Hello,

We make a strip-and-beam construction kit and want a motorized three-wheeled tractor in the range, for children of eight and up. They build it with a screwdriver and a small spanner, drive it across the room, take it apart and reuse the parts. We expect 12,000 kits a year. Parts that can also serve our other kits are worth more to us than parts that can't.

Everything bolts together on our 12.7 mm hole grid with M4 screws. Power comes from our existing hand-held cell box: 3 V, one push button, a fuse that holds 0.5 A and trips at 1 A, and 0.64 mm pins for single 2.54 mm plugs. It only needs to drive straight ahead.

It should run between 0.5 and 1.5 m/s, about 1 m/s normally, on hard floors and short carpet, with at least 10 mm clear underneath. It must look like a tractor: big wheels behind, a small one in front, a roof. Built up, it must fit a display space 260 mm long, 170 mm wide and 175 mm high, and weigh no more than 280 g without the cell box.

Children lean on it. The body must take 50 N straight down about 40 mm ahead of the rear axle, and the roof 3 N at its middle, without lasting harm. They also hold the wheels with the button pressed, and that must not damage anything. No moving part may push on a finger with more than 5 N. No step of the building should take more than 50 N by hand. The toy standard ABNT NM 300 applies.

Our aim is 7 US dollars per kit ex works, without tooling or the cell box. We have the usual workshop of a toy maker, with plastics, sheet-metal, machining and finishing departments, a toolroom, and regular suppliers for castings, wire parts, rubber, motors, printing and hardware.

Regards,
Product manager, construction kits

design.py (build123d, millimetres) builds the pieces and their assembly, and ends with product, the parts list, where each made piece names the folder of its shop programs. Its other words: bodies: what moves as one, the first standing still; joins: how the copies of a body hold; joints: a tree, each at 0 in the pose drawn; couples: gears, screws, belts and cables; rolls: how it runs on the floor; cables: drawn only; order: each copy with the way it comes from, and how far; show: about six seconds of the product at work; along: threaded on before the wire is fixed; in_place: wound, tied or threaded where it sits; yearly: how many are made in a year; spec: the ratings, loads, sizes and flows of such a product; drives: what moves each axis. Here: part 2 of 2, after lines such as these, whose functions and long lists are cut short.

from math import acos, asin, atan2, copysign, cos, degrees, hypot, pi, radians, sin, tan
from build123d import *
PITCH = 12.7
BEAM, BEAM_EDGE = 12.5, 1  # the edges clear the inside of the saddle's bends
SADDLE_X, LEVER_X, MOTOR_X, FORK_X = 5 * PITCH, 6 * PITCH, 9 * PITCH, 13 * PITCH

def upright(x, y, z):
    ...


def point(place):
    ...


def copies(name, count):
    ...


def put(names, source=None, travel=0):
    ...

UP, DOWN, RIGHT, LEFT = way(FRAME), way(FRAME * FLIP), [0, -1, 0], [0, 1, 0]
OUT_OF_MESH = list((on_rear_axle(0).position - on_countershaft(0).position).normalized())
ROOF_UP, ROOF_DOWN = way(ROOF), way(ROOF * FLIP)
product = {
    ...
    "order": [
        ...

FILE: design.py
        {"group": "motor unit", "steps": [  # built by the maker, the housing's mouth upward and the leads drawn through its window first
            put("Motor housing-1"),
            put(["Motor-1", "Motor rotor-1"], LEFT, 40),
            put("Motor plate-1", LEFT, 40),
            put(copies("Housing screw", 2), LEFT, 20),
            put("Motor pulley-1", LEFT, 15),  # between two flat anvils, one of them on the shaft's rear end
        ]},
        put("@motor unit", DOWN, 20),
        put(copies("Plate nut", 2), RIGHT, 40),
        put(copies("Plate screw", 2), UP, 30),
        put(copies("Plug", 2), RIGHT, 20),  # they come crimped on the leads
        {"group": "drive frame", "steps": [
            put("Countershaft-1"),
            put("Rail-1", RIGHT, 20),
            put("Rail-2", LEFT, 30),
            put("Countershaft ring-1", RIGHT, 20),
            put("Countershaft ring-2", LEFT, 30),
            put("Pinion-1", RIGHT, 20),
            put("Spacer-1", LEFT, 30),
            put("Driven pulley-1", LEFT, 20),
        ]},
        put("@drive frame", DOWN, 50),
        put("Rail nut-1", DOWN, 30),
        put("Rail screw-1", RIGHT, 15),
        put("Rail nut-2", DOWN, 30),
        put("Rail screw-2", LEFT, 15),  # both are tightened once the rear axle has lined the rails up
        {"put": ["Belt-1"], "in_place": "wound"},  # the endless band is stretched over the free ends of both pulleys
        {"group": "rear axle", "steps": [
            put("Rear axle-1"),
            put("Rear axle ring-1", RIGHT, 50),
            put("Rear wheel-1", RIGHT, 20),
            put("Rear tyre-1", RIGHT, 20),
        ]},
        put("Gear-1", OUT_OF_MESH, 30),
        put(["Rear axle ring-2", "Rear axle ring-3"], DOWN, 30),  # each is slipped over the axle's tip as this comes through
        put("@rear axle", RIGHT, 160),  # in stages: the screwdriver's handle pushes the axle's end while the other hand holds the gear, and each ring is moved back by itself
        put("Rear axle ring-4", LEFT, 50),
        put("Rear axle ring-5", LEFT, 50),
        put("Rear wheel-2", LEFT, 20),
        put("Rear tyre-2", LEFT, 20),
        {"group": "fork", "steps": [  # the wheel goes on its axle before the strips do, so that they bear none of the push
            put("Front axle-1"),
            put("Front wheel-1", RIGHT, 25),
            put("Front tyre-1", RIGHT, 20),
            put("Fork strip-1", RIGHT, 15),
            put("Fork strip-2", LEFT, 15),
            put("Front axle ring-1", RIGHT, 15),
            put("Front axle ring-2", LEFT, 15),
            put("Front axle ring-3", RIGHT, 15),
            put("Front axle ring-4", LEFT, 15),
        ]},
        put("@fork", DOWN, 20),
        put("Fork screw-1", LEFT, 30),
        put("Fork nut-1", RIGHT, 15),
        put("Canopy-1", ROOF_UP, 15),
        put(copies("Canopy strip", 2), ROOF_UP, 15),
        put(copies("Canopy screw", 4), ROOF_UP, 15),
        put(copies("Canopy nut", 4), ROOF_DOWN, 10),
    ],
    "show": [{"move": {"rear axle": 180}, "seconds": 1.5}, {"move": {"rear axle": 720}, "seconds": 4.5}],
    "spec": {"grams": 245, "volts": 3,
             "loads": [{"on": "Spine-1", "newtons": 50, "way": [0, 0, -1], "at": point(upright(SADDLE_X - 2 * PITCH, 0, BEAM / 2))}]},  # a child's hand, pushing it along
}
